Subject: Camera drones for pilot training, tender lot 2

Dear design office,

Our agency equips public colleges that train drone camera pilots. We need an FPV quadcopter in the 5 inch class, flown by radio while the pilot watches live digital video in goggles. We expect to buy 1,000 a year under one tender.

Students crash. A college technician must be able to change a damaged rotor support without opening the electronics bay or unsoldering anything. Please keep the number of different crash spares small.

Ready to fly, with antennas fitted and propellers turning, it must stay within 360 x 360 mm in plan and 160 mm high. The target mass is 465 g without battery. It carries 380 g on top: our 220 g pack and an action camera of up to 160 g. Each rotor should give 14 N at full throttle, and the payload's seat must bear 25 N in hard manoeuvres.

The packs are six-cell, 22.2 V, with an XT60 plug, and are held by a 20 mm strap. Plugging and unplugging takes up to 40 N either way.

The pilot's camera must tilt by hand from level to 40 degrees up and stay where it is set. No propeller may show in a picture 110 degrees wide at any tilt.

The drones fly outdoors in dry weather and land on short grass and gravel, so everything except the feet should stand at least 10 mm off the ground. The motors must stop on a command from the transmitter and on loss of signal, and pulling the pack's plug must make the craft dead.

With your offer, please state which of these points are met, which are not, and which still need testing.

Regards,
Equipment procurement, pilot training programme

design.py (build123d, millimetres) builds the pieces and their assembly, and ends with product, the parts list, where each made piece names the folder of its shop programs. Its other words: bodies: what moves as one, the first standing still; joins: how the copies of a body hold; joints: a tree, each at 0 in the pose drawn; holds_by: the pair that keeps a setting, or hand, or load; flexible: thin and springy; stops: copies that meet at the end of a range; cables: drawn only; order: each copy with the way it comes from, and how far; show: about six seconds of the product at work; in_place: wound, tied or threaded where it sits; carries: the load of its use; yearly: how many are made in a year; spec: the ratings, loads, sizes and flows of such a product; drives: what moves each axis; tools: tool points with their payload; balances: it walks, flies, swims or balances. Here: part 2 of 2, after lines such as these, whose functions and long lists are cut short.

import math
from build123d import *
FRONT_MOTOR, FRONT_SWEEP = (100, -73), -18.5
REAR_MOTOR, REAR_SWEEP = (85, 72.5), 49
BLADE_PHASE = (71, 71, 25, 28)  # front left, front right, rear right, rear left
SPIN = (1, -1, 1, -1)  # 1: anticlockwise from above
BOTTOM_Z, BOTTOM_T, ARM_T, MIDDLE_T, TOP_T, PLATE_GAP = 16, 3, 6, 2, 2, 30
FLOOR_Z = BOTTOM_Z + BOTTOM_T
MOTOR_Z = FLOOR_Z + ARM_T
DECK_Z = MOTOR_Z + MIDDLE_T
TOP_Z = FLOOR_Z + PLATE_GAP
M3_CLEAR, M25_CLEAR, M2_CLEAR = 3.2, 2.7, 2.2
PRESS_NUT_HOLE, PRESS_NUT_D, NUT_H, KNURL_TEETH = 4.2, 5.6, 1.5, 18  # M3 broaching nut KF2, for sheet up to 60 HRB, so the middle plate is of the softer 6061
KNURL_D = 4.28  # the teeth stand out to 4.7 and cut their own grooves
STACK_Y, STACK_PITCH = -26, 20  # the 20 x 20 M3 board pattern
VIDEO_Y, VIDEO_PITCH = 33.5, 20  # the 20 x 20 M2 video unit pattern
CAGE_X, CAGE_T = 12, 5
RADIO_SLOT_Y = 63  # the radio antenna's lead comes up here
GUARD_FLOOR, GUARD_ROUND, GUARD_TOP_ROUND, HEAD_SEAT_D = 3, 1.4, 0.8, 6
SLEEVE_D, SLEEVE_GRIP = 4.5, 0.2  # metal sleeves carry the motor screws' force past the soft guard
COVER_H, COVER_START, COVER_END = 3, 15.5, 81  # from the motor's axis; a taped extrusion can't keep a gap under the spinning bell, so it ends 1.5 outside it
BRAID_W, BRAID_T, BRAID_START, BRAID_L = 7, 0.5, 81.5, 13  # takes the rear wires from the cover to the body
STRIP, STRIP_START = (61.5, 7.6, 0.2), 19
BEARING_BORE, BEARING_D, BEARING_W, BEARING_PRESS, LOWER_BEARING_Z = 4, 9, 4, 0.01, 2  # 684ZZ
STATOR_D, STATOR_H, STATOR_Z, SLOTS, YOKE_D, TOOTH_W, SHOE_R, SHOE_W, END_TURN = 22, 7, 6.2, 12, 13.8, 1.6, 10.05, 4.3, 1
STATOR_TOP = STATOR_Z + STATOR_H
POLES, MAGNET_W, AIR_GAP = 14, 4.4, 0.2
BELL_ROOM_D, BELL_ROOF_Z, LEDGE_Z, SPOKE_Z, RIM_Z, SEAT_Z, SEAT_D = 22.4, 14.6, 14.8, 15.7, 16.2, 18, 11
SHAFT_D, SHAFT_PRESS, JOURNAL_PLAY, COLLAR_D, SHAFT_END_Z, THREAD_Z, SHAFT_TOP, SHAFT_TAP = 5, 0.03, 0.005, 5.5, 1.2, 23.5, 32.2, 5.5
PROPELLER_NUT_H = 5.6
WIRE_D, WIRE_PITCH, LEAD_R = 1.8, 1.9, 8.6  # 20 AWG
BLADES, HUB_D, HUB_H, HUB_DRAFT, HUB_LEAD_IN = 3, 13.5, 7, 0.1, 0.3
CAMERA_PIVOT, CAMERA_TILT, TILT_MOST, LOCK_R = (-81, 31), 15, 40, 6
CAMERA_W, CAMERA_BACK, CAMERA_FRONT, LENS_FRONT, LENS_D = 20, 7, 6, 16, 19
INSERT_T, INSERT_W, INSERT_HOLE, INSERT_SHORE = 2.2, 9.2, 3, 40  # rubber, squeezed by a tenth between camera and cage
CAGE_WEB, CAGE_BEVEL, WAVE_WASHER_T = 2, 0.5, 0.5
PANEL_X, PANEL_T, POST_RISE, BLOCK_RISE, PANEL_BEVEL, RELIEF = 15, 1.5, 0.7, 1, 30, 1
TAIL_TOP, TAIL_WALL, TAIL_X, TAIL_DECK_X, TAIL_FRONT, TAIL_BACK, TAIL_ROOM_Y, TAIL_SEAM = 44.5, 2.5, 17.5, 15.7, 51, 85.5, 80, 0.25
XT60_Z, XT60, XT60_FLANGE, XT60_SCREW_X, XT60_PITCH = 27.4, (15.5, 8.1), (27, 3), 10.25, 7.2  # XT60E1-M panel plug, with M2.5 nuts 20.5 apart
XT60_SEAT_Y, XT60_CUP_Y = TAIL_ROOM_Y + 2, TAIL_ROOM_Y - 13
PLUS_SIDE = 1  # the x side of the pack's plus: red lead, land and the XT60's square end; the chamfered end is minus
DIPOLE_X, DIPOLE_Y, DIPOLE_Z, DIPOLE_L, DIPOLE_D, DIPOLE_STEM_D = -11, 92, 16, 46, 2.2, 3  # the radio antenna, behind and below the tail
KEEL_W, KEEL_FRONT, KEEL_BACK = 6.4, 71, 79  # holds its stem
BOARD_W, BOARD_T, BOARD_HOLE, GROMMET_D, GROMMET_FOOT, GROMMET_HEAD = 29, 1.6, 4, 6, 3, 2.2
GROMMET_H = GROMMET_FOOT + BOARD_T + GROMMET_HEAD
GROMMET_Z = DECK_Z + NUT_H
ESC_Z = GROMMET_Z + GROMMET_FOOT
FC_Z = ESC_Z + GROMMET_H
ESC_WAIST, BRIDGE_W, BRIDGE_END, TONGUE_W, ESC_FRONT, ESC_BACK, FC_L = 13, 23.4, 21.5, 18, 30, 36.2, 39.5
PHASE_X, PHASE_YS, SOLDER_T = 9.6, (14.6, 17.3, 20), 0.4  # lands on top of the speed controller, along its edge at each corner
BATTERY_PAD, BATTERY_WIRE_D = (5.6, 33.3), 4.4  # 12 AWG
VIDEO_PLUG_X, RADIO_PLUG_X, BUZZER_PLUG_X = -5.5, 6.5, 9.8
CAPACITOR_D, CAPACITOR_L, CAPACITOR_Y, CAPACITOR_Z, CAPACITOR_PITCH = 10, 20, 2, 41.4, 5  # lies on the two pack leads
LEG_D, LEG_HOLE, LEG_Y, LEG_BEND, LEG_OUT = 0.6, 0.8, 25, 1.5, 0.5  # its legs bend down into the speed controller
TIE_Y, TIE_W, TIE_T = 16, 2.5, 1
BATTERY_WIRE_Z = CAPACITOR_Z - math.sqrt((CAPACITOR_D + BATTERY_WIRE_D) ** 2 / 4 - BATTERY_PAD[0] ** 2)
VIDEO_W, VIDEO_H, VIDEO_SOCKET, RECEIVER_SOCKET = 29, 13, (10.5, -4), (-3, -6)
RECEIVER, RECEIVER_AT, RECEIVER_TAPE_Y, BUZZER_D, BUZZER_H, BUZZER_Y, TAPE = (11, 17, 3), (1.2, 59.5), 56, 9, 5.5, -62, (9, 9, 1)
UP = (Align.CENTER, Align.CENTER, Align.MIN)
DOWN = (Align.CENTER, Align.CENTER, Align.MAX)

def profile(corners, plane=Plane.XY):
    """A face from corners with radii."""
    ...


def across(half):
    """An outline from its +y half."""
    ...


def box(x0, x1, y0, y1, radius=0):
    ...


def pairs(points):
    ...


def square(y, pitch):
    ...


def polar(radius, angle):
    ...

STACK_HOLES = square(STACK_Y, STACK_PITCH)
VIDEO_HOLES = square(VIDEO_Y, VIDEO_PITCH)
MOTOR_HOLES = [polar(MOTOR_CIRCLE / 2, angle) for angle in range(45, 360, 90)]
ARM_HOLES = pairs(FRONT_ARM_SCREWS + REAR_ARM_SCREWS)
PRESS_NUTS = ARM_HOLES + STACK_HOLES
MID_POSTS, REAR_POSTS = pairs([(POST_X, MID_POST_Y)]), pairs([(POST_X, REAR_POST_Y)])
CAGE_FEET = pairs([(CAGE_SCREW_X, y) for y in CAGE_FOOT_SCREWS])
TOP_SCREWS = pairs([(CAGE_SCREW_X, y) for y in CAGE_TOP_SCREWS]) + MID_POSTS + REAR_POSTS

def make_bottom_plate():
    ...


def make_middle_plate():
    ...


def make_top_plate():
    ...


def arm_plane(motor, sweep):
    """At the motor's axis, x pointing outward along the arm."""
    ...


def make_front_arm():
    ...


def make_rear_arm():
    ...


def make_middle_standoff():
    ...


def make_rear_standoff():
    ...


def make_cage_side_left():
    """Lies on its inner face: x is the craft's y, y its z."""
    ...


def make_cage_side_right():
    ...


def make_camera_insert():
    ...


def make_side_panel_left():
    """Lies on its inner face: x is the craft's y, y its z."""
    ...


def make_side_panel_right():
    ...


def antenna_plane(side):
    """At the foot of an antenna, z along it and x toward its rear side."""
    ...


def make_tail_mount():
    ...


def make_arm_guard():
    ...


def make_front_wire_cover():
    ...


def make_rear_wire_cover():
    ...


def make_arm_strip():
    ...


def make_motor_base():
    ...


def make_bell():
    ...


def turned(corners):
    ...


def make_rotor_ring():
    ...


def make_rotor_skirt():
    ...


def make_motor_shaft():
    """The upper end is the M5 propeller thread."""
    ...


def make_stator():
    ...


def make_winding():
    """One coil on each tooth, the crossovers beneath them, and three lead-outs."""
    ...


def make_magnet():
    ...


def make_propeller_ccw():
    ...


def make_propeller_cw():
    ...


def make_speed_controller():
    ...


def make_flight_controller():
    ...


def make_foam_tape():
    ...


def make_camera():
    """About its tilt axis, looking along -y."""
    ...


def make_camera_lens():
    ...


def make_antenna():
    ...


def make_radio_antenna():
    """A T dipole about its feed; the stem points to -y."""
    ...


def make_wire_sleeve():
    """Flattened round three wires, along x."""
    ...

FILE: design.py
def xt60_edge(play):
    """The keyed section of an XT60 housing, as (x, z): square at the plus pin, chamfered at the minus pin."""
    x, z = XT60[0] / 2 + play, XT60[1] / 2 + play
    return [(PLUS_SIDE * u, XT60_Z + v, 0.5) for u, v, _ in across([(x, z, 0), (2.75 - x, z, 0), (-x, 1.55 + play / 2, 0)])]


def make_battery_socket():
    """y = 0 is the face of the flange that bears on the tail."""
    with BuildPart() as socket:
        extrude(profile(xt60_edge(0), Plane.XZ.offset(-5)), 15)
        extrude(profile(box(-XT60_FLANGE[0] / 2, XT60_FLANGE[0] / 2, XT60_Z - XT60[1] / 2, XT60_Z + XT60[1] / 2, 2), Plane.XZ), XT60_FLANGE[1])
        extrude(profile(xt60_edge(-0.8), Plane.XZ.offset(-5)), 7.5, mode=Mode.SUBTRACT)
        with BuildSketch(Plane.XZ.offset(-4)):  # pins and solder cups
            with Locations(*pairs([(XT60_PITCH / 2, XT60_Z)])):
                Circle(1.75)
        extrude(amount=17)
        with BuildSketch(Plane.XZ):
            with Locations(*pairs([(XT60_SCREW_X, XT60_Z)])):
                Circle(2.5 / 2)  # M2.5
        extrude(amount=XT60_FLANGE[1], mode=Mode.SUBTRACT)
    return socket.part


def make_video_unit():
    with BuildPart() as unit:
        extrude(profile(box(-VIDEO_W / 2, VIDEO_W / 2, -VIDEO_W / 2, VIDEO_W / 2, 2.5)), VIDEO_H)
        with Locations(*[(x, 0, VIDEO_H) for x in (-6.25, -3.75, -1.25, 1.25, 3.75, 6.25)]):  # cooling grooves
            Box(1.2, VIDEO_W - 6, 1.5, align=DOWN, mode=Mode.SUBTRACT)
        with Locations(*[(x, y, VIDEO_H) for x, y in pairs([VIDEO_SOCKET])]):  # sockets for the control lead and the camera cable
            Box(4.5, 5, 1.5, align=UP)
        with Locations(*square(0, VIDEO_PITCH)):
            Cylinder(1, 4.5, align=UP, mode=Mode.SUBTRACT)  # M2
    return unit.part


def make_receiver():
    with BuildPart() as receiver:
        Box(*RECEIVER, align=UP)
        fillet(receiver.edges().filter_by(Axis.Y), 1)
        with Locations((*RECEIVER_SOCKET, RECEIVER[2])):  # U.FL socket
            Cylinder(1, 1.2, align=UP)
    return receiver.part


def make_buzzer():
    with BuildPart() as buzzer:
        Cylinder(BUZZER_D / 2, BUZZER_H, align=UP)
        with Locations((0, 0, BUZZER_H)):
            Hole(0.9, 1.5)
    return buzzer.part


def make_capacitor():
    """Along y from its bung; the legs stand 10 free between bung and board."""
    down, end = STACK_Y + LEG_Y - CAPACITOR_Y, ESC_Z - LEG_OUT - CAPACITOR_Z
    with BuildPart() as can:
        revolve(profile([(0, 0), (CAPACITOR_D / 2, 0, 0.6), (CAPACITOR_D / 2, CAPACITOR_L, 0.6), (0, CAPACITOR_L)]), Axis.Y)
        for x in (CAPACITOR_PITCH / 2, -CAPACITOR_PITCH / 2):
            with BuildLine() as leg:
                FilletPolyline((x, 0, 0), (x, down, 0), (x, down, end), radius=LEG_BEND)
            with BuildSketch(Plane.XZ):
                with Locations((x, 0)):
                    Circle(LEG_D / 2)
            sweep(path=leg.line)
    return can.part


def make_cable_tie():
    """Round the capacitor, whose axis is y, and the two pack leads beneath it."""
    can, lead, drop = CAPACITOR_D / 2, BATTERY_WIRE_D / 2, BATTERY_WIRE_Z - CAPACITOR_Z
    flank = math.atan2(drop, BATTERY_PAD[0]) + math.acos((can - lead) / (can + lead))
    with BuildPart() as tie:
        for grow, mode in ((TIE_T, Mode.ADD), (0, Mode.SUBTRACT)):
            low, reach = drop - lead - grow, can + grow
            corner = (reach - low * math.sin(flank)) / math.cos(flank)
            extrude(profile([(corner, low, lead + grow), (0, reach / math.sin(flank), reach), (-corner, low, lead + grow)], Plane.XZ), TIE_W / 2, both=True, mode=mode)
        with Locations((0, 0, drop - lead - TIE_T / 2)):
            Box(4, 4.4, 3, align=DOWN)
    return tie.part


def make_grommet():
    flange, waist, groove = GROMMET_D / 2, BOARD_HOLE / 2, GROMMET_FOOT + BOARD_T
    return turned([(1.5, 0), (flange, 0, 0.5), (flange, GROMMET_FOOT), (waist, GROMMET_FOOT), (waist, groove), (flange, groove), (flange, GROMMET_H, 0.5), (1.5, GROMMET_H)])


# ======== Standard parts

def screw(d, length, head, key):
    """head: the outline of the head, from its bearing face up."""
    with BuildPart() as part:
        revolve(profile([(0, -length), (0.38 * d, -length), (d / 2, 0.12 * d - length), (d / 2, 0), *head, (0, head[-1][1])], Plane.XZ), Axis.Z)
        with BuildSketch(Plane.XY.offset(head[-1][1])):
            RegularPolygon(key / 2, 6, major_radius=False)
        extrude(amount=-0.6 * head[-1][1], mode=Mode.SUBTRACT)
    return part.part


def make_button_screw(d, length):
    r, h, key = {2.5: (2.35, 1.4, 1.5), 3: (2.85, 1.65, 2)}[d]
    return screw(d, length, [(r, 0), (r, 0.15 * h), (0.91 * r, 0.4 * h), (0.42 * r, h)], key)


def make_cap_screw(length):
    return screw(2, length, [(1.9, 0), (1.9, 1.8), (1.75, 2)], 1.5)


def make_dome_screw():
    return screw(3, 6, [(3.1, 0), (3.1, 3.4, 1.9)], 2)


def make_washer(bore, d, thickness):
    return turned(box(bore / 2, d / 2, 0, thickness))


def make_press_nut():
    with BuildPart() as nut:
        Cylinder(PRESS_NUT_D / 2, NUT_H, align=UP)
        with BuildSketch():
            Polygon(*[polar((KNURL_D, PRESS_NUT_HOLE)[k % 2] / 2, k * 180 / KNURL_TEETH) for k in range(2 * KNURL_TEETH)], align=None)
        extrude(amount=-NUT_H)
        Hole(3 / 2)
    return nut.part


def make_stack_nut():
    with BuildPart() as nut:
        with BuildSketch():
            RegularPolygon(5.5 / 2, 6, major_radius=False)
        extrude(amount=2.4)
        with Locations((0, 0, 2.4)):
            Cone(2.6, 2.2, 1.6, align=UP)
        Hole(3 / 2)
    return nut.part


def make_propeller_nut():
    with BuildPart() as nut:
        with BuildSketch():
            RegularPolygon(8 / 2, 6, major_radius=False)
        extrude(amount=PROPELLER_NUT_H)
        revolve(profile([(0, 0), (4.55, 0), (4.55, 3.9, 2.5), (3.3, PROPELLER_NUT_H, 0.8), (0, PROPELLER_NUT_H)], Plane.XZ), Axis.Z, mode=Mode.INTERSECT)
        revolve(profile([(0, 0), (6, 0), (6, 0.7, 0.4), (5.1, 0.8), (4.9, 1.3, 0.3), (0, 1.3)], Plane.XZ), Axis.Z)
        Hole(SHAFT_D / 2)
    return nut.part


def raceway(rim, half_width):
    """The balls' track, as corners going up from a ring's rim."""
    low, high = BEARING_W / 2 - half_width, BEARING_W / 2 + half_width
    return [(rim, low), (rim - 0.3, low), (rim - 0.3, high), (rim, high)]


def make_bearing_inner():
    return turned([(BEARING_BORE / 2, 0), (2.8, 0), *raceway(2.8, 0.52), (2.8, BEARING_W), (BEARING_BORE / 2, BEARING_W)])


def make_bearing_outer():
    return turned([(3.7, 0), (BEARING_D / 2, 0), (BEARING_D / 2, BEARING_W), (3.7, BEARING_W), (3.7, BEARING_W - 0.3), (2.85, BEARING_W - 0.3), *raceway(2.85, 0.5)[::-1], (2.85, 0.3), (3.7, 0.3)])


def make_o_ring():
    with BuildPart() as ring:
        Torus(BEARING_BORE / 2 + 0.5, 0.5)
    return ring.part


# ======== Places

ROTORS = [(1, FRONT_MOTOR, FRONT_SWEEP), (-1, FRONT_MOTOR, FRONT_SWEEP), (-1, REAR_MOTOR, REAR_SWEEP), (1, REAR_MOTOR, REAR_SWEEP)]
MOTORS = [Location((side * x, y, MOTOR_Z), (0, 0, sweep if side > 0 else 180 - sweep)) for side, (x, y), sweep in ROTORS]
BELLS = [Location(motor.position, (0, 0, phase + 40)) for motor, phase in zip(MOTORS, BLADE_PHASE)]
PROPELLERS = [Location(motor.position + (0, 0, SEAT_Z), (0, 0, phase)) for motor, phase in zip(MOTORS, BLADE_PHASE)]
CAMERA = Location((0, *CAMERA_PIVOT), (-CAMERA_TILT, 0, 0))
CAMERA_SCREWS = [CAMERA * Location((side * (CAGE_X + CAGE_WEB), 0, z), (0, side * 90, 0)) for side in (1, -1) for z in (0, LOCK_R)]
RECEIVER_Z = FLOOR_Z + TAPE[2]
VIDEO_TOP = FLOOR_Z + VIDEO_H
FLIP = Rot(180, 0, 0)


def from_below(places):
    return [Pos(x, y, BOTTOM_Z) * FLIP for x, y in places]


def at_side(x):
    return Plane.YZ.offset(x).location


if __name__ == "__main__":
    front_arm, rear_arm, guard, base, bell = make_front_arm(), make_rear_arm(), make_arm_guard(), make_motor_base(), make_bell()
    stator, winding, magnet, ring, skirt, shaft = make_stator(), make_winding(), make_magnet(), make_rotor_ring(), make_rotor_skirt(), make_motor_shaft()
    inner, outer, o_ring, propeller_nut = make_bearing_inner(), make_bearing_outer(), make_o_ring(), make_propeller_nut()
    ccw, cw, antenna, insert, tape = make_propeller_ccw(), make_propeller_cw(), make_antenna(), make_camera_insert(), make_foam_tape()
    front_cover, rear_cover, strip, braid = make_front_wire_cover(), make_rear_wire_cover(), make_arm_strip(), make_wire_sleeve()
    middle_post, rear_post, press_nut, grommet, stack_nut = make_middle_standoff(), make_rear_standoff(), make_press_nut(), make_grommet(), make_stack_nut()
    m3 = {length: make_button_screw(3, length) for length in (8, 12, 16, 32)}
    m25, m2x6, m2x8, dome = make_button_screw(2.5, 5), make_cap_screw(6), make_cap_screw(8), make_dome_screw()
    shaft_washer, camera_washer = make_washer(M25_CLEAR, 6, 0.5), make_washer(M2_CLEAR, 5, WAVE_WASHER_T)
    sleeve = make_washer(M3_CLEAR, SLEEVE_D, GUARD_FLOOR)
    bearing_heights = (LOWER_BEARING_Z, STATOR_TOP - BEARING_W)
    arms = [motor * Pos(0, 0, -ARM_T / 2) * (Rot(0, 0, 0) if side > 0 else FLIP) for motor, (side, _, _) in zip(MOTORS, ROTORS)]

    assembly = Compound(children=[
        Location((0, 0, BOTTOM_Z)) * make_bottom_plate(),  # Bottom plate-1
        Location((0, 0, MOTOR_Z)) * make_middle_plate(),  # Middle plate-1
        Location((0, 0, TOP_Z)) * make_top_plate(),  # Top plate-1
        *[place * front_arm for place in arms[:2]],  # Front arm
        *[place * rear_arm for place in arms[2:]],  # Rear arm
        *[Pos(x, y, DECK_Z) * press_nut for x, y in PRESS_NUTS],  # Press nut
        *[place * m3[12] for place in from_below(ARM_HOLES)],  # Arm screw
        *[place * m3[32] for place in from_below(STACK_HOLES)],  # Stack screw
        *[place * m3[16] for place in from_below(MID_POSTS)],  # Standoff screw
        *[place * m3[8] for place in from_below(CAGE_FEET + REAR_POSTS)],  # Body screw
        *[Pos(x, y, TOP_Z + TOP_T) * dome for x, y in TOP_SCREWS],  # Top screw
        *[Pos(x, y, DECK_Z) * middle_post for x, y in MID_POSTS],  # Middle standoff
        *[Pos(x, y, FLOOR_Z) * rear_post for x, y in REAR_POSTS],  # Rear standoff
        at_side(CAGE_X) * make_cage_side_left(),  # Cage side left-1
        at_side(-CAGE_X) * make_cage_side_right(),  # Cage side right-1
        at_side(PANEL_X) * make_side_panel_left(),  # Side panel left-1
        at_side(-PANEL_X) * make_side_panel_right(),  # Side panel right-1
        Location((0, 0, 0)) * make_tail_mount(),  # Tail mount-1
        *[antenna_plane(side).location * antenna for side in (1, -1)],  # Antenna
        Location((DIPOLE_X, DIPOLE_Y, DIPOLE_Z)) * make_radio_antenna(),  # Radio antenna-1
        Location((0, TAIL_ROOM_Y, 0)) * make_battery_socket(),  # Battery socket-1
        *[Location((x, XT60_SEAT_Y, XT60_Z), (-90, 0, 0)) * m25 for x in (XT60_SCREW_X, -XT60_SCREW_X)],  # Socket screw
        CAMERA * make_camera(),  # Camera-1
        CAMERA * make_camera_lens(),  # Camera lens-1
        *[CAMERA * Location((x, 0, 0), (0, -90, 0)) * insert for x in (CAMERA_W / 2 + INSERT_T, -CAMERA_W / 2)],  # Camera insert
        *[place * camera_washer for place in CAMERA_SCREWS],  # Camera washer
        *[place * Pos(0, 0, WAVE_WASHER_T) * m2x8 for place in CAMERA_SCREWS],  # Camera screw

        *[Pos(x, y, GROMMET_Z + level * GROMMET_H) * grommet for level in (0, 1) for x, y in STACK_HOLES],  # Grommet
        Location((0, STACK_Y, ESC_Z)) * make_speed_controller(),  # Speed controller-1
        Location((0, STACK_Y, FC_Z)) * make_flight_controller(),  # Flight controller-1
        *[Pos(x, y, GROMMET_Z + 2 * GROMMET_H) * stack_nut for x, y in STACK_HOLES],  # Stack nut
        Location((0, CAPACITOR_Y, CAPACITOR_Z)) * make_capacitor(),  # Capacitor-1
        Location((0, TIE_Y, CAPACITOR_Z)) * make_cable_tie(),  # Cable tie-1
        Location((0, VIDEO_Y, FLOOR_Z)) * make_video_unit(),  # Video unit-1
        *[place * m2x6 for place in from_below(VIDEO_HOLES)],  # Video screw
        *[Pos(x, y, FLOOR_Z) * tape for x, y in ((RECEIVER_AT[0], RECEIVER_TAPE_Y), (0, BUZZER_Y))],  # Foam tape
        Location((*RECEIVER_AT, RECEIVER_Z)) * make_receiver(),  # Receiver-1
        Location((0, BUZZER_Y, FLOOR_Z + TAPE[2])) * make_buzzer(),  # Buzzer-1
        *[motor * Pos(0, 0, -MOTOR_Z) * guard for motor in MOTORS],  # Arm guard
        *[motor * Pos(x, y, -ARM_T - GUARD_FLOOR) * sleeve for motor in MOTORS for x, y in MOTOR_HOLES],  # Guard sleeve
        *[motor * Pos(x, y, -ARM_T - GUARD_FLOOR) * FLIP * m3[12] for motor in MOTORS for x, y in MOTOR_HOLES],  # Motor screw
        *[motor * Pos(-COVER_END, 0, 0) * front_cover for motor in MOTORS[:2]],  # Front wire cover
        *[motor * Pos(-COVER_END, 0, 0) * rear_cover for motor in MOTORS[2:]],  # Rear wire cover
        *[motor * Pos(-BRAID_START - BRAID_L, 0, 0) * braid for motor in MOTORS[2:]],  # Wire sleeve
        *[motor * Pos(-STRIP_START - STRIP[0] / 2, 0, COVER_H) * strip for motor in MOTORS[:2]],  # Arm strip
        *[motor * base for motor in MOTORS],  # Motor base
        *[motor * stator for motor in MOTORS],  # Stator
        *[motor * winding for motor in MOTORS],  # Winding
        *[motor * Pos(0, 0, z) * outer for motor in MOTORS for z in bearing_heights],  # Bearing outer ring
        *[motor * Pos(0, 0, z) * inner for motor in MOTORS for z in bearing_heights],  # Bearing inner ring
        *[place * shaft for place in BELLS],  # Motor shaft
        *[place * bell for place in BELLS],  # Bell
        *[place * ring for place in BELLS],  # Rotor ring
        *[place * skirt for place in BELLS],  # Rotor skirt
        *[place * Rot(0, 0, k * 360 / POLES) * magnet for place in BELLS for k in range(POLES)],  # Magnet
        *[place * Pos(0, 0, (SHAFT_END_Z + LOWER_BEARING_Z) / 2) * o_ring for place in BELLS],  # O-ring
        *[place * Pos(0, 0, SHAFT_END_Z - 0.5) * shaft_washer for place in BELLS],  # Shaft washer
        *[place * Pos(0, 0, SHAFT_END_Z - 0.5) * FLIP * m25 for place in BELLS],  # Shaft screw
        *[place * ccw for place in PROPELLERS[0::2]],  # Propeller CCW
        *[place * cw for place in PROPELLERS[1::2]],  # Propeller CW
        *[place * Pos(0, 0, HUB_H) * propeller_nut for place in PROPELLERS],  # Propeller nut
    ])


def copies(piece, first, last=None):
    return [f"{piece}-{k}" for k in range(first, (last or first) + 1)]


def of_motor(piece, n, each=1):
    """The copies of a piece in motor n."""
    return copies(piece, (n - 1) * each + 1, n * each)


def made(name, material, finish):
    return name, {"folder": name.lower().replace(" ", "_"), "material": material, "finish": finish}


def thread(male, d, pitch, start, end):
    return {"male": male, "d": d, "pitch": pitch, "from": start, "to": end}


def put(names, way, travel):
    return {"put": names, "from": way, "travel": travel}


def cable(d, finish, *points):
    return {"d": d, "finish": finish, "through": [[(*point, "frame")[2], list(point[0]), list(point[1])] for point in points]}


def phase_wires():
    """Three from each winding, along the arm under its cover, up through the side panel's arch and onto the lands on top of the speed controller."""
    for side, motor, sweep in ROTORS:
        along, front = arm_plane(motor, sweep), motor == FRONT_MOTOR
        end, lift, reach = (-1, 0.1, COVER_END) if front else (1, BRAID_T + 0.05, BRAID_START + BRAID_L)
        inward, land_z = Vector(-side * along.x_dir.X, -along.x_dir.Y, 0), ESC_Z + BOARD_T + SOLDER_T + WIRE_D / 2
        for k, land_y in enumerate(PHASE_YS):
            run = [along.from_local_coords((-s, end * (k - 1) * WIRE_PITCH, MOTOR_Z + WIRE_D / 2 + lift)) for s in (LEAD_R + WIRE_D / 2, reach)]
            start, out = [Vector(side * p.X, p.Y, p.Z) for p in run]
            land = Vector(side * PHASE_X, STACK_Y + end * land_y, land_z)
            level = Vector(-side, 0, 0)
            middle = (out + land) / 2 + (inward - level) * (land - out).length / 8
            yield cable(WIRE_D, "black rubber", (start, inward), (out, inward), (middle, 2 * (land - out).normalized() - (inward + level) / 2), (land, level))


def antenna_lead(side):
    """From the video unit, outside the pack's leads, into the foot of a video antenna."""
    foot = antenna_plane(side)
    return cable(1.13, "grey rubber", ((side * 8.4, VIDEO_Y + VIDEO_W / 2, VIDEO_TOP - 2), BACK), ((side * 8.4, 56, VIDEO_TOP - 1.5), BACK), ((side * 6, 61.5, 31.6), (-side, 1.2, 0.2)),
                 (foot.from_local_coords((0, 0, -4)), foot.z_dir), (foot.origin, foot.z_dir))


BACK, AHEAD, ABOVE, BELOW = (0, 1, 0), (0, -1, 0), (0, 0, 1), (0, 0, -1)
NUMBERS = range(1, 5)
ROTOR_NAMES = ["front left rotor", "front right rotor", "rear right rotor", "rear left rotor"]
PROPELLER_NAMES = ["Propeller CCW-1", "Propeller CW-1", "Propeller CCW-2", "Propeller CW-2"]
COVER_NAMES = copies("Front wire cover", 1, 2) + copies("Rear wire cover", 1, 2)
ARM_NAMES = copies("Front arm", 1, 2) + copies("Rear arm", 1, 2)
PLUG_Z, LOOP_Y = FC_Z + BOARD_T + 1.5, STACK_Y - ESC_FRONT - 2
VIDEO_INLET = Vector(VIDEO_SOCKET[0], VIDEO_Y + VIDEO_SOCKET[1], VIDEO_TOP + 1.5)
RECEIVER_TOP = Vector(*RECEIVER_AT, RECEIVER_Z + RECEIVER[2])
CAMERA_OUTLET = CAMERA * Pos(3, CAMERA_BACK, 5)
BLACK, MAGENTA, RED = "#303032 anodised aluminium", "#c8288f anodised aluminium", "#ee3338 plastic"
WOUND_STATOR = "wound stator 2207, 12 slots, 1800 rpm/V, 22.2 V 900 W peak"
CAMERA_UNIT = "digital FPV camera 20 mm, 1 W"

product = {
    "name": "FPV quadcopter drone, 5 inch",
    "yearly": 1000,
    "balances": True,
    "pieces": dict([
        *[made(name, "aluminium 7075-T6", BLACK) for name in ("Bottom plate", "Top plate", "Front arm", "Rear arm")],
        made("Middle plate", "aluminium 6061-T6", BLACK),
        *[made(name, "aluminium 6061-T6", "#38383a anodised aluminium") for name in ("Cage side left", "Cage side right", "Middle standoff", "Rear standoff")],
        *[made(name, "PC", "#2c2c2e plastic") for name in ("Side panel left", "Side panel right")],
        *[made(name, "TPU", RED) for name in ("Tail mount", "Arm guard")],
        *[made(name, "PVC", "#202022 plastic") for name in ("Front wire cover", "Rear wire cover")],
        made("Arm strip", "PVC", RED),
        made("Camera insert", "rubber", "black rubber"),
        made("Foam tape", "foam", "black rubber"),
        *[made(name, "aluminium 7075-T6", MAGENTA) for name in ("Motor base", "Bell", "Rotor skirt")],
        made("Rotor ring", "mild steel S235", "blackened steel"),
        made("Motor shaft", "alloy steel 42CrMo4", "blackened steel"),
        *[made(name, "PC", "#8c746c plastic") for name in ("Propeller CCW", "Propeller CW")],
        *[made(name, "FR4", "black plastic") for name in ("Speed controller", "Flight controller")],
    ]) | {
        "Stator": {"bought": WOUND_STATOR, "material": "electrical steel", "finish": "#3c4440 paint", "grams": 8.6},
        "Winding": {"bought": WOUND_STATOR, "material": "copper", "finish": "copper", "grams": 5.5},
        "Magnet": {"bought": "neodymium arc magnet N52SH 7 x 4.4 x 1.8", "material": "neodymium", "finish": "nickel", "grams": 0.42},
        "Bearing outer ring": {"bought": "BEARING 684"},
        "Bearing inner ring": {"bought": "BEARING 684"},
        "O-ring": {"bought": "ORING 4x1"},
        "Shaft washer": {"bought": "ISO7089 M2.5", "finish": "brass"},
        "Camera washer": {"bought": "DIN137 M2", "finish": "blackened steel"},
        "Press nut": {"bought": "broaching nut KF2-M3, knurled", "material": "steel", "finish": "zinc steel", "grams": 0.3,
                      "threads": [thread(False, 3, 0.5, [0, 0, NUT_H], [0, 0, -NUT_H])]},
        "Stack nut": {"bought": "ISO10511 M3", "finish": "blackened steel"},
        **{name: {"bought": size, "finish": "blackened steel"} for name, size in (
            ("Arm screw", "ISO7380 M3x12"), ("Stack screw", "ISO7380 M3x32"), ("Standoff screw", "ISO7380 M3x16"), ("Body screw", "ISO7380 M3x8"), ("Motor screw", "ISO7380 M3x12"),
            ("Shaft screw", "ISO7380 M2.5x5"), ("Socket screw", "ISO7380 M2.5x5"), ("Camera screw", "ISO4762 M2x8"), ("Video screw", "ISO4762 M2x6"))},
        "Top screw": {"bought": "dome head socket screw M3x6", "material": "steel", "finish": "blackened steel", "grams": 0.9, "threads": [thread(True, 3, 0.5, [0, 0, 0], [0, 0, -6])]},
        "Propeller nut": {"bought": "flanged domed lock nut M5", "material": "steel", "finish": "blackened steel", "grams": 2, "threads": [thread(False, SHAFT_D, 0.8, [0, 0, 0], [0, 0, PROPELLER_NUT_H])]},
        "Guard sleeve": {"bought": "round spacer 3.2 x 4.5 x 3", "material": "aluminium", "finish": "aluminium", "grams": 0.06},
        "Grommet": {"bought": "silicone board grommet M3", "material": "silicone", "finish": "black rubber", "grams": 0.13},
        "Camera": {"bought": CAMERA_UNIT, "finish": "#242426 plastic", "grams": 9,
                   "threads": [thread(False, 2, 0.4, [side * CAMERA_W / 2, 0, z], [side * (CAMERA_W / 2 - 4.5), 0, z]) for side in (1, -1) for z in (0, LOCK_R)]},
        "Camera lens": {"bought": CAMERA_UNIT, "material": "glass", "finish": "#14161c plastic", "grams": 0.2},
        "Video unit": {"bought": "digital video transmitter 5.8 GHz, two antennas, 9 V 6 W", "material": "aluminium", "finish": "#404044 paint", "grams": 26,
                       "threads": [thread(False, 2, 0.4, [x, y, 0], [x, y, 4.5]) for x, y in square(0, VIDEO_PITCH)]},
        "Antenna": {"bought": "5.8 GHz circular antenna, 155 long, with U.FL lead", "finish": "#38383a plastic", "grams": 6},
        "Radio antenna": {"bought": "2.4 GHz T dipole antenna, 46 wide, with U.FL lead", "finish": "black plastic", "grams": 1.2},
        "Wire sleeve": {"bought": "braided cable sleeve 5 mm", "material": "PET", "finish": "#202022 plastic", "grams": 0.1},
        "Receiver": {"bought": "2.4 GHz radio receiver with U.FL socket, sleeved, 5 V 0.5 W", "finish": "#30343a plastic", "grams": 1},
        "Buzzer": {"bought": "active buzzer 5 V 0.15 W", "finish": "black plastic", "grams": 1},
        "Capacitor": {"bought": "low-ESR capacitor 1000 uF 35 V, 10 x 20, with sleeved legs", "material": "aluminium", "finish": "#202830 plastic", "grams": 2.8},
        "Cable tie": {"bought": "cable tie 2.5 x 100", "material": "PA6", "finish": "black plastic", "grams": 0.2, "flexible": True},
        "Battery socket": {"bought": "XT60E1-M panel connector 60 A, for a 22.2 V pack", "finish": "black plastic", "grams": 5,
                           "threads": [thread(False, 2.5, 0.45, [x, 0, XT60_Z], [x, -XT60_FLANGE[1], XT60_Z]) for x in (XT60_SCREW_X, -XT60_SCREW_X)]},
    },
    "bodies": {
        "frame": ["Bottom plate-1"],
        **{name: [propeller, *of_motor("Magnet", n, POLES), *of_motor("Bearing inner ring", n, 2),
                  *[f"{piece}-{n}" for piece in ("Motor shaft", "Bell", "Rotor ring", "Rotor skirt", "O-ring", "Shaft washer", "Shaft screw", "Propeller nut")]]
           for n, name, propeller in zip(NUMBERS, ROTOR_NAMES, PROPELLER_NAMES)},
        "camera": ["Camera-1", "Camera lens-1", *copies("Camera insert", 1, 2), *copies("Camera washer", 1, 4), *copies("Camera screw", 1, 4)],
    },
    # Frame, motor and shaft screws take thread lock, and the seats of bearings and rotor rings retaining compound; neither is listed as a join
    "joins": [
        *[[nut, "Middle plate-1", "press"] for nut in copies("Press nut", 1, len(PRESS_NUTS))],
        *[[antenna, "Tail mount-1", "press"] for antenna in (*copies("Antenna", 1, 2), "Radio antenna-1")],
        *[[cover, arm_name, "glue"] for cover, arm_name in zip(COVER_NAMES, ARM_NAMES)],  # transfer tape, which peels off when a motor is changed
        *[[f"Arm strip-{n}", f"Front wire cover-{n}", "glue"] for n in (1, 2)],
        ["Foam tape-1", "Bottom plate-1", "glue"], ["Receiver-1", "Foam tape-1", "glue"], ["Foam tape-2", "Bottom plate-1", "glue"], ["Buzzer-1", "Foam tape-2", "glue"],
        ["Capacitor-1", "Speed controller-1", "solder"], ["Cable tie-1", "Capacitor-1", "tie"],
        *[join for n in NUMBERS for join in (
            [f"Stator-{n}", f"Motor base-{n}", "glue"], [f"Motor shaft-{n}", f"Bell-{n}", "press"],
            [f"Rotor ring-{n}", f"Bell-{n}", "press"], [f"Rotor skirt-{n}", f"Rotor ring-{n}", "glue"],
            *[[magnet, f"Rotor ring-{n}", "glue"] for magnet in of_motor("Magnet", n, POLES)],
            *[[ring, f"Motor base-{n}", "press"] for ring in of_motor("Bearing outer ring", n, 2)],
            *[[sleeve, f"Arm guard-{n}", "press"] for sleeve in of_motor("Guard sleeve", n, 4)])],
    ],
    "joints": [
        *[{"name": name, "type": "hinge", "on": "frame", "moves": name, "at": list(motor.position + (0, 0, STATOR_Z)), "axis": [0, 0, spin]} for name, motor, spin in zip(ROTOR_NAMES, MOTORS, SPIN)],
        {"name": "camera tilt", "type": "hinge", "on": "frame", "moves": "camera", "at": [0, *CAMERA_PIVOT], "axis": [-1, 0, 0],
         "range": [-CAMERA_TILT, TILT_MOST - CAMERA_TILT], "holds_by": ["Camera insert-1", "Cage side left-1"]},
    ],
    "stops": [{"joint": "camera tilt", "at": at, "between": ["Camera screw-2", "Cage side left-1"]} for at in (-CAMERA_TILT, TILT_MOST - CAMERA_TILT)],
    # 5.3 mN m an ampere: 19 A rated, 38 A peak; 30,000 rpm under load.
    "drives": [{"joint": name, "by": [f"Stator-{n}", f"Rotor ring-{n}"], "rated": 0.1, "peak": 0.2, "speed": 180000, "brake": False} for n, name in zip(NUMBERS, ROTOR_NAMES)],
    "tools": [{"on": "Top plate-1", "at": [0, 0, TOP_Z + TOP_T], "payload_kg": 0.38}],  # a 220 g pack and a 160 g action camera
    "carries": [{"on": ["Top plate-1"], "newtons": 25}],  # that payload under full thrust, 6.5 g
    # Rails
    #   VBAT  22.2 V (25.2 full) from the pack's XT60 plug; 8 A in a hover, 45 A steady, 76 A for a minute, 150 A for seconds: two 12 AWG leads to the speed controller,
    #         with a 0.25 milliohm shunt in the return, a 26 V suppressor, the 1000 uF can and twenty 10 uF ceramics between the bridges
    #   10 V  0.1 A and 3.3 V 0.05 A, converter and regulator on the speed controller: its gate drivers, processors and current amplifier
    #   9 V   0.8 A, converter on the flight controller: video unit (six-wire lead), which feeds the camera (camera cable) and the antennas (two coaxial leads)
    #   5 V   0.4 A, converter on the flight controller, or USB, each through its diode: receiver (four-wire lead; a coaxial lead to its dipole), buzzer (two wires,
    #         low-side switch), and the 3.3 V regulator of processor, inertial sensor and barometer
    # Motors 1 to 4: one three-phase bridge each on the speed controller (40 V, 1.4 milliohm transistors), 55 A in bursts, three 20 AWG wires; rotor position comes
    #   from the back-EMF, braking from the bridge. The four bridges' conduction loss is 5.5 W at the rated torque and 22 W for the seconds of full throttle
    # The eight-wire lead between the boards carries VBAT (behind a 1 A fuse), ground on two wires, the current signal and the four throttle signals
    # Stop: the radio's arming switch, or loss of signal, shuts the bridges; pulling the XT60 plug isolates the craft. As on such craft, the motors' path has no fuse
    "cables": [
        *phase_wires(),
        *[cable(BATTERY_WIRE_D, colour, ((side * BATTERY_PAD[0], STACK_Y + BATTERY_PAD[1], ESC_Z + BOARD_T + SOLDER_T + BATTERY_WIRE_D / 2), (0, 1, 0.2)),
                ((side * BATTERY_PAD[0], TIE_Y, BATTERY_WIRE_Z), BACK), ((side * BATTERY_PAD[0], VIDEO_Y, BATTERY_WIRE_Z), BACK), ((side * 4.8, 48, 35.2), (0, 1, -0.5)),
                ((side * XT60_PITCH / 2, XT60_CUP_Y, XT60_Z), BACK))
          for side, colour in ((PLUS_SIDE, "red rubber"), (-PLUS_SIDE, "black rubber"))],
        *[cable(0.8, "grey rubber", ((x, STACK_Y - ESC_FRONT, PLUG_Z - GROMMET_H), AHEAD), ((x, LOOP_Y, PLUG_Z - GROMMET_H), AHEAD),
                ((x, LOOP_Y - GROMMET_H / 2, PLUG_Z - GROMMET_H / 2), ABOVE), ((x, LOOP_Y, PLUG_Z), BACK), ((x, STACK_Y - FC_L / 2, PLUG_Z), BACK)) for x in (k - 3.5 for k in range(8))],
        cable(2.2, "grey rubber", ((VIDEO_PLUG_X, STACK_Y + FC_L / 2, PLUG_Z), BACK), ((-7.6, 3, 42.5), (-0.3, 1, 0)), ((-9.8, 20, 42.5), BACK), ((-VIDEO_INLET.X, VIDEO_INLET.Y, VIDEO_INLET.Z), BELOW)),
        cable(1.8, "black rubber", ((RADIO_PLUG_X, STACK_Y + FC_L / 2, PLUG_Z), BACK), ((8, 4, 42), (0.1, 1, 0)), ((8.2, TIE_Y, 43), BACK), ((3, 33, 43), (-0.4, 1, 0)),
              ((0, 47, 38), (0, 1, -1)), (RECEIVER_TOP + (0, -6.5, 0), BELOW)),
        cable(1.4, "black rubber", ((BUZZER_PLUG_X, STACK_Y - FC_L / 2, PLUG_Z), AHEAD), ((8, -59, 34), (-0.2, -0.4, -1)), ((2.5, BUZZER_Y, FLOOR_Z + TAPE[2] + BUZZER_H), (-0.3, 0, -1))),
        cable(2, "black rubber", (CAMERA_OUTLET.position, CAMERA_OUTLET.y_axis.direction, "camera"), ((3, -63, 40.5), (0, 0.6, 1)), ((3, -52, 46.5), BACK), ((3, -14, 46.5), BACK),
              ((6.4, 2, 45.6), (0.2, 1, 0)), ((9.6, 19, 45.2), (0.1, 1, -0.1)), (VIDEO_INLET, BELOW)),
        *map(antenna_lead, (1, -1)),
        cable(1.13, "grey rubber", ((DIPOLE_X, KEEL_FRONT, DIPOLE_Z), AHEAD), ((-8.8, 66.6, 14.9), (0.7, -0.7, -0.1)), ((-5.8, RADIO_SLOT_Y, FLOOR_Z - 1.5), (0.2, -0.3, 1)),
              ((-5.4, 61, 22), (0, -0.7, 0.7)), (RECEIVER_TOP + (*RECEIVER_SOCKET, 1.2), (0.4, -0.6, -0.7))),
    ],
    "order": [
        # The jig holds the two plates an arm's thickness apart. The stack screws are run in half a turn short of tight, each arm slides in sideways
        # until its notch has taken one of them and its root butts on its neighbours, and then all screws are tightened from below
        put(["Bottom plate-1"], ABOVE, 20),
        {"group": "clamp", "steps": [{"put": ["Middle plate-1"]}, put(copies("Press nut", 1, len(PRESS_NUTS)), ABOVE, 10)]},
        put(["@clamp"], ABOVE, 25),
        put(copies("Stack screw", 1, 4), BELOW, 35),
        *[put([name], (side, 0, 0), 35) for name, (side, _, _) in zip(ARM_NAMES, ROTORS)],
        put(copies("Arm screw", 1, 6), BELOW, 15),
        # Once its magnets have set, each bell is balanced on its journal to 0.04 g mm (G6.3) with a dab of epoxy putty inside the skirt; the putty isn't drawn
        *[step for n in NUMBERS for step in (
            {"group": f"bell {n}", "steps": [
                {"put": [f"Bell-{n}"]}, put([f"Motor shaft-{n}"], BELOW, 25), put([f"Rotor ring-{n}"], BELOW, 20), put(of_motor("Magnet", n, POLES), BELOW, 20), put([f"Rotor skirt-{n}"], BELOW, 20)]},
            {"group": f"motor {n}", "steps": [
                {"put": [f"Motor base-{n}"]},
                put([f"Bearing outer ring-{2 * n - 1}", f"Bearing inner ring-{2 * n - 1}"], BELOW, 12),
                put([f"Bearing outer ring-{2 * n}", f"Bearing inner ring-{2 * n}"], ABOVE, 12),
                put([f"Stator-{n}", f"Winding-{n}"], ABOVE, 20),
                put([f"@bell {n}"], ABOVE, 20),
                *[put([f"{piece}-{n}"], BELOW, 10) for piece in ("O-ring", "Shaft washer", "Shaft screw")]]},
            {"group": f"guard {n}", "steps": [{"put": [f"Arm guard-{n}"]}, put(of_motor("Guard sleeve", n, 4), ABOVE, 12)]},
            put([f"@guard {n}"], BELOW, 20),
            put([f"@motor {n}"], ABOVE, 20),
            put(of_motor("Motor screw", n, 4), BELOW, 20))],
        put(["Video unit-1"], ABOVE, 25),
        put(copies("Video screw", 1, 4), BELOW, 12),
        put(copies("Foam tape", 1, 2), ABOVE, 30),
        put(["Receiver-1", "Buzzer-1"], ABOVE, 30),
        put(COVER_NAMES, ABOVE, 20),
        put(copies("Arm strip", 1, 2), ABOVE, 10),
        put(copies("Wire sleeve", 1, 2), ABOVE, 10),
        # Both ends of the pack leads are soldered on the bench, then the capacitor; the motor wires are soldered from above, before the flight controller and the panels come
        {"group": "speed controller", "steps": [
            {"put": ["Speed controller-1"]}, put(copies("Grommet", 1, 4), ABOVE, 10), put(["Capacitor-1"], ABOVE, 15), {"put": ["Cable tie-1"], "in_place": "tied"}]},
        put(["@speed controller"], ABOVE, 25),
        {"group": "flight controller", "steps": [{"put": ["Flight controller-1"]}, put(copies("Grommet", 5, 8), ABOVE, 10)]},
        put(["@flight controller"], ABOVE, 20),
        put(copies("Stack nut", 1, 4), ABOVE, 10),
        {"group": "nose", "steps": [
            {"put": ["Camera-1", "Camera lens-1"]},
            *[step for side, n, name in ((1, 1, "left"), (-1, 2, "right")) for step in (
                put([f"Camera insert-{n}"], (side, 0, 0), 10), put([f"Cage side {name}-1"], (side, 0, 0), 15),
                put(of_motor("Camera washer", n, 2), (side, 0, 0), 10), put(of_motor("Camera screw", n, 2), (side, 0, 0), 15))]]},
        put(["@nose"], ABOVE, 35),
        put(copies("Body screw", 1, 4), BELOW, 15),
        put(["Side panel left-1", "Side panel right-1"], ABOVE, 35),
        # The socket hangs on its leads; the tail slides over it, and comes off again once its two screws are out
        put(["Battery socket-1"], BACK, 20),
        put(["Tail mount-1"], BACK, 35),
        put(copies("Socket screw", 1, 2), BACK, 10),
        put(copies("Middle standoff", 1, 2) + copies("Rear standoff", 1, 2), ABOVE, 35),
        put(copies("Standoff screw", 1, 2) + copies("Body screw", 5, 6), BELOW, 20),
        *[put([f"Antenna-{n}"], list(antenna_plane(side).z_dir), 25) for n, side in ((1, 1), (2, -1))],
        put(["Radio antenna-1"], BACK, 15),
        put(["Top plate-1"], ABOVE, 8),
        put(copies("Top screw", 1, 8), ABOVE, 12),
        put(PROPELLER_NAMES, ABOVE, 20),
        put(copies("Propeller nut", 1, 4), ABOVE, 12),
    ],
    "show": [
        {"move": {"camera tilt": -CAMERA_TILT}, "seconds": 0.6},
        {"move": {"camera tilt": TILT_MOST - CAMERA_TILT}, "seconds": 0.9},
        {"move": dict.fromkeys(ROTOR_NAMES, 360), "seconds": 1.5, "steady": True},
        {"move": dict.fromkeys(ROTOR_NAMES, 3240) | {"camera tilt": 0}, "seconds": 3, "steady": True},
    ],
    "spec": {"grams": 465, "volts": 22.2,
             "loads": [{"on": f"Propeller nut-{n}", "newtons": 14, "way": ABOVE} for n in NUMBERS]  # full thrust
             + [{"on": "Battery socket-1", "newtons": 40, "way": way} for way in (AHEAD, BACK)]},  # plugging and unplugging
}
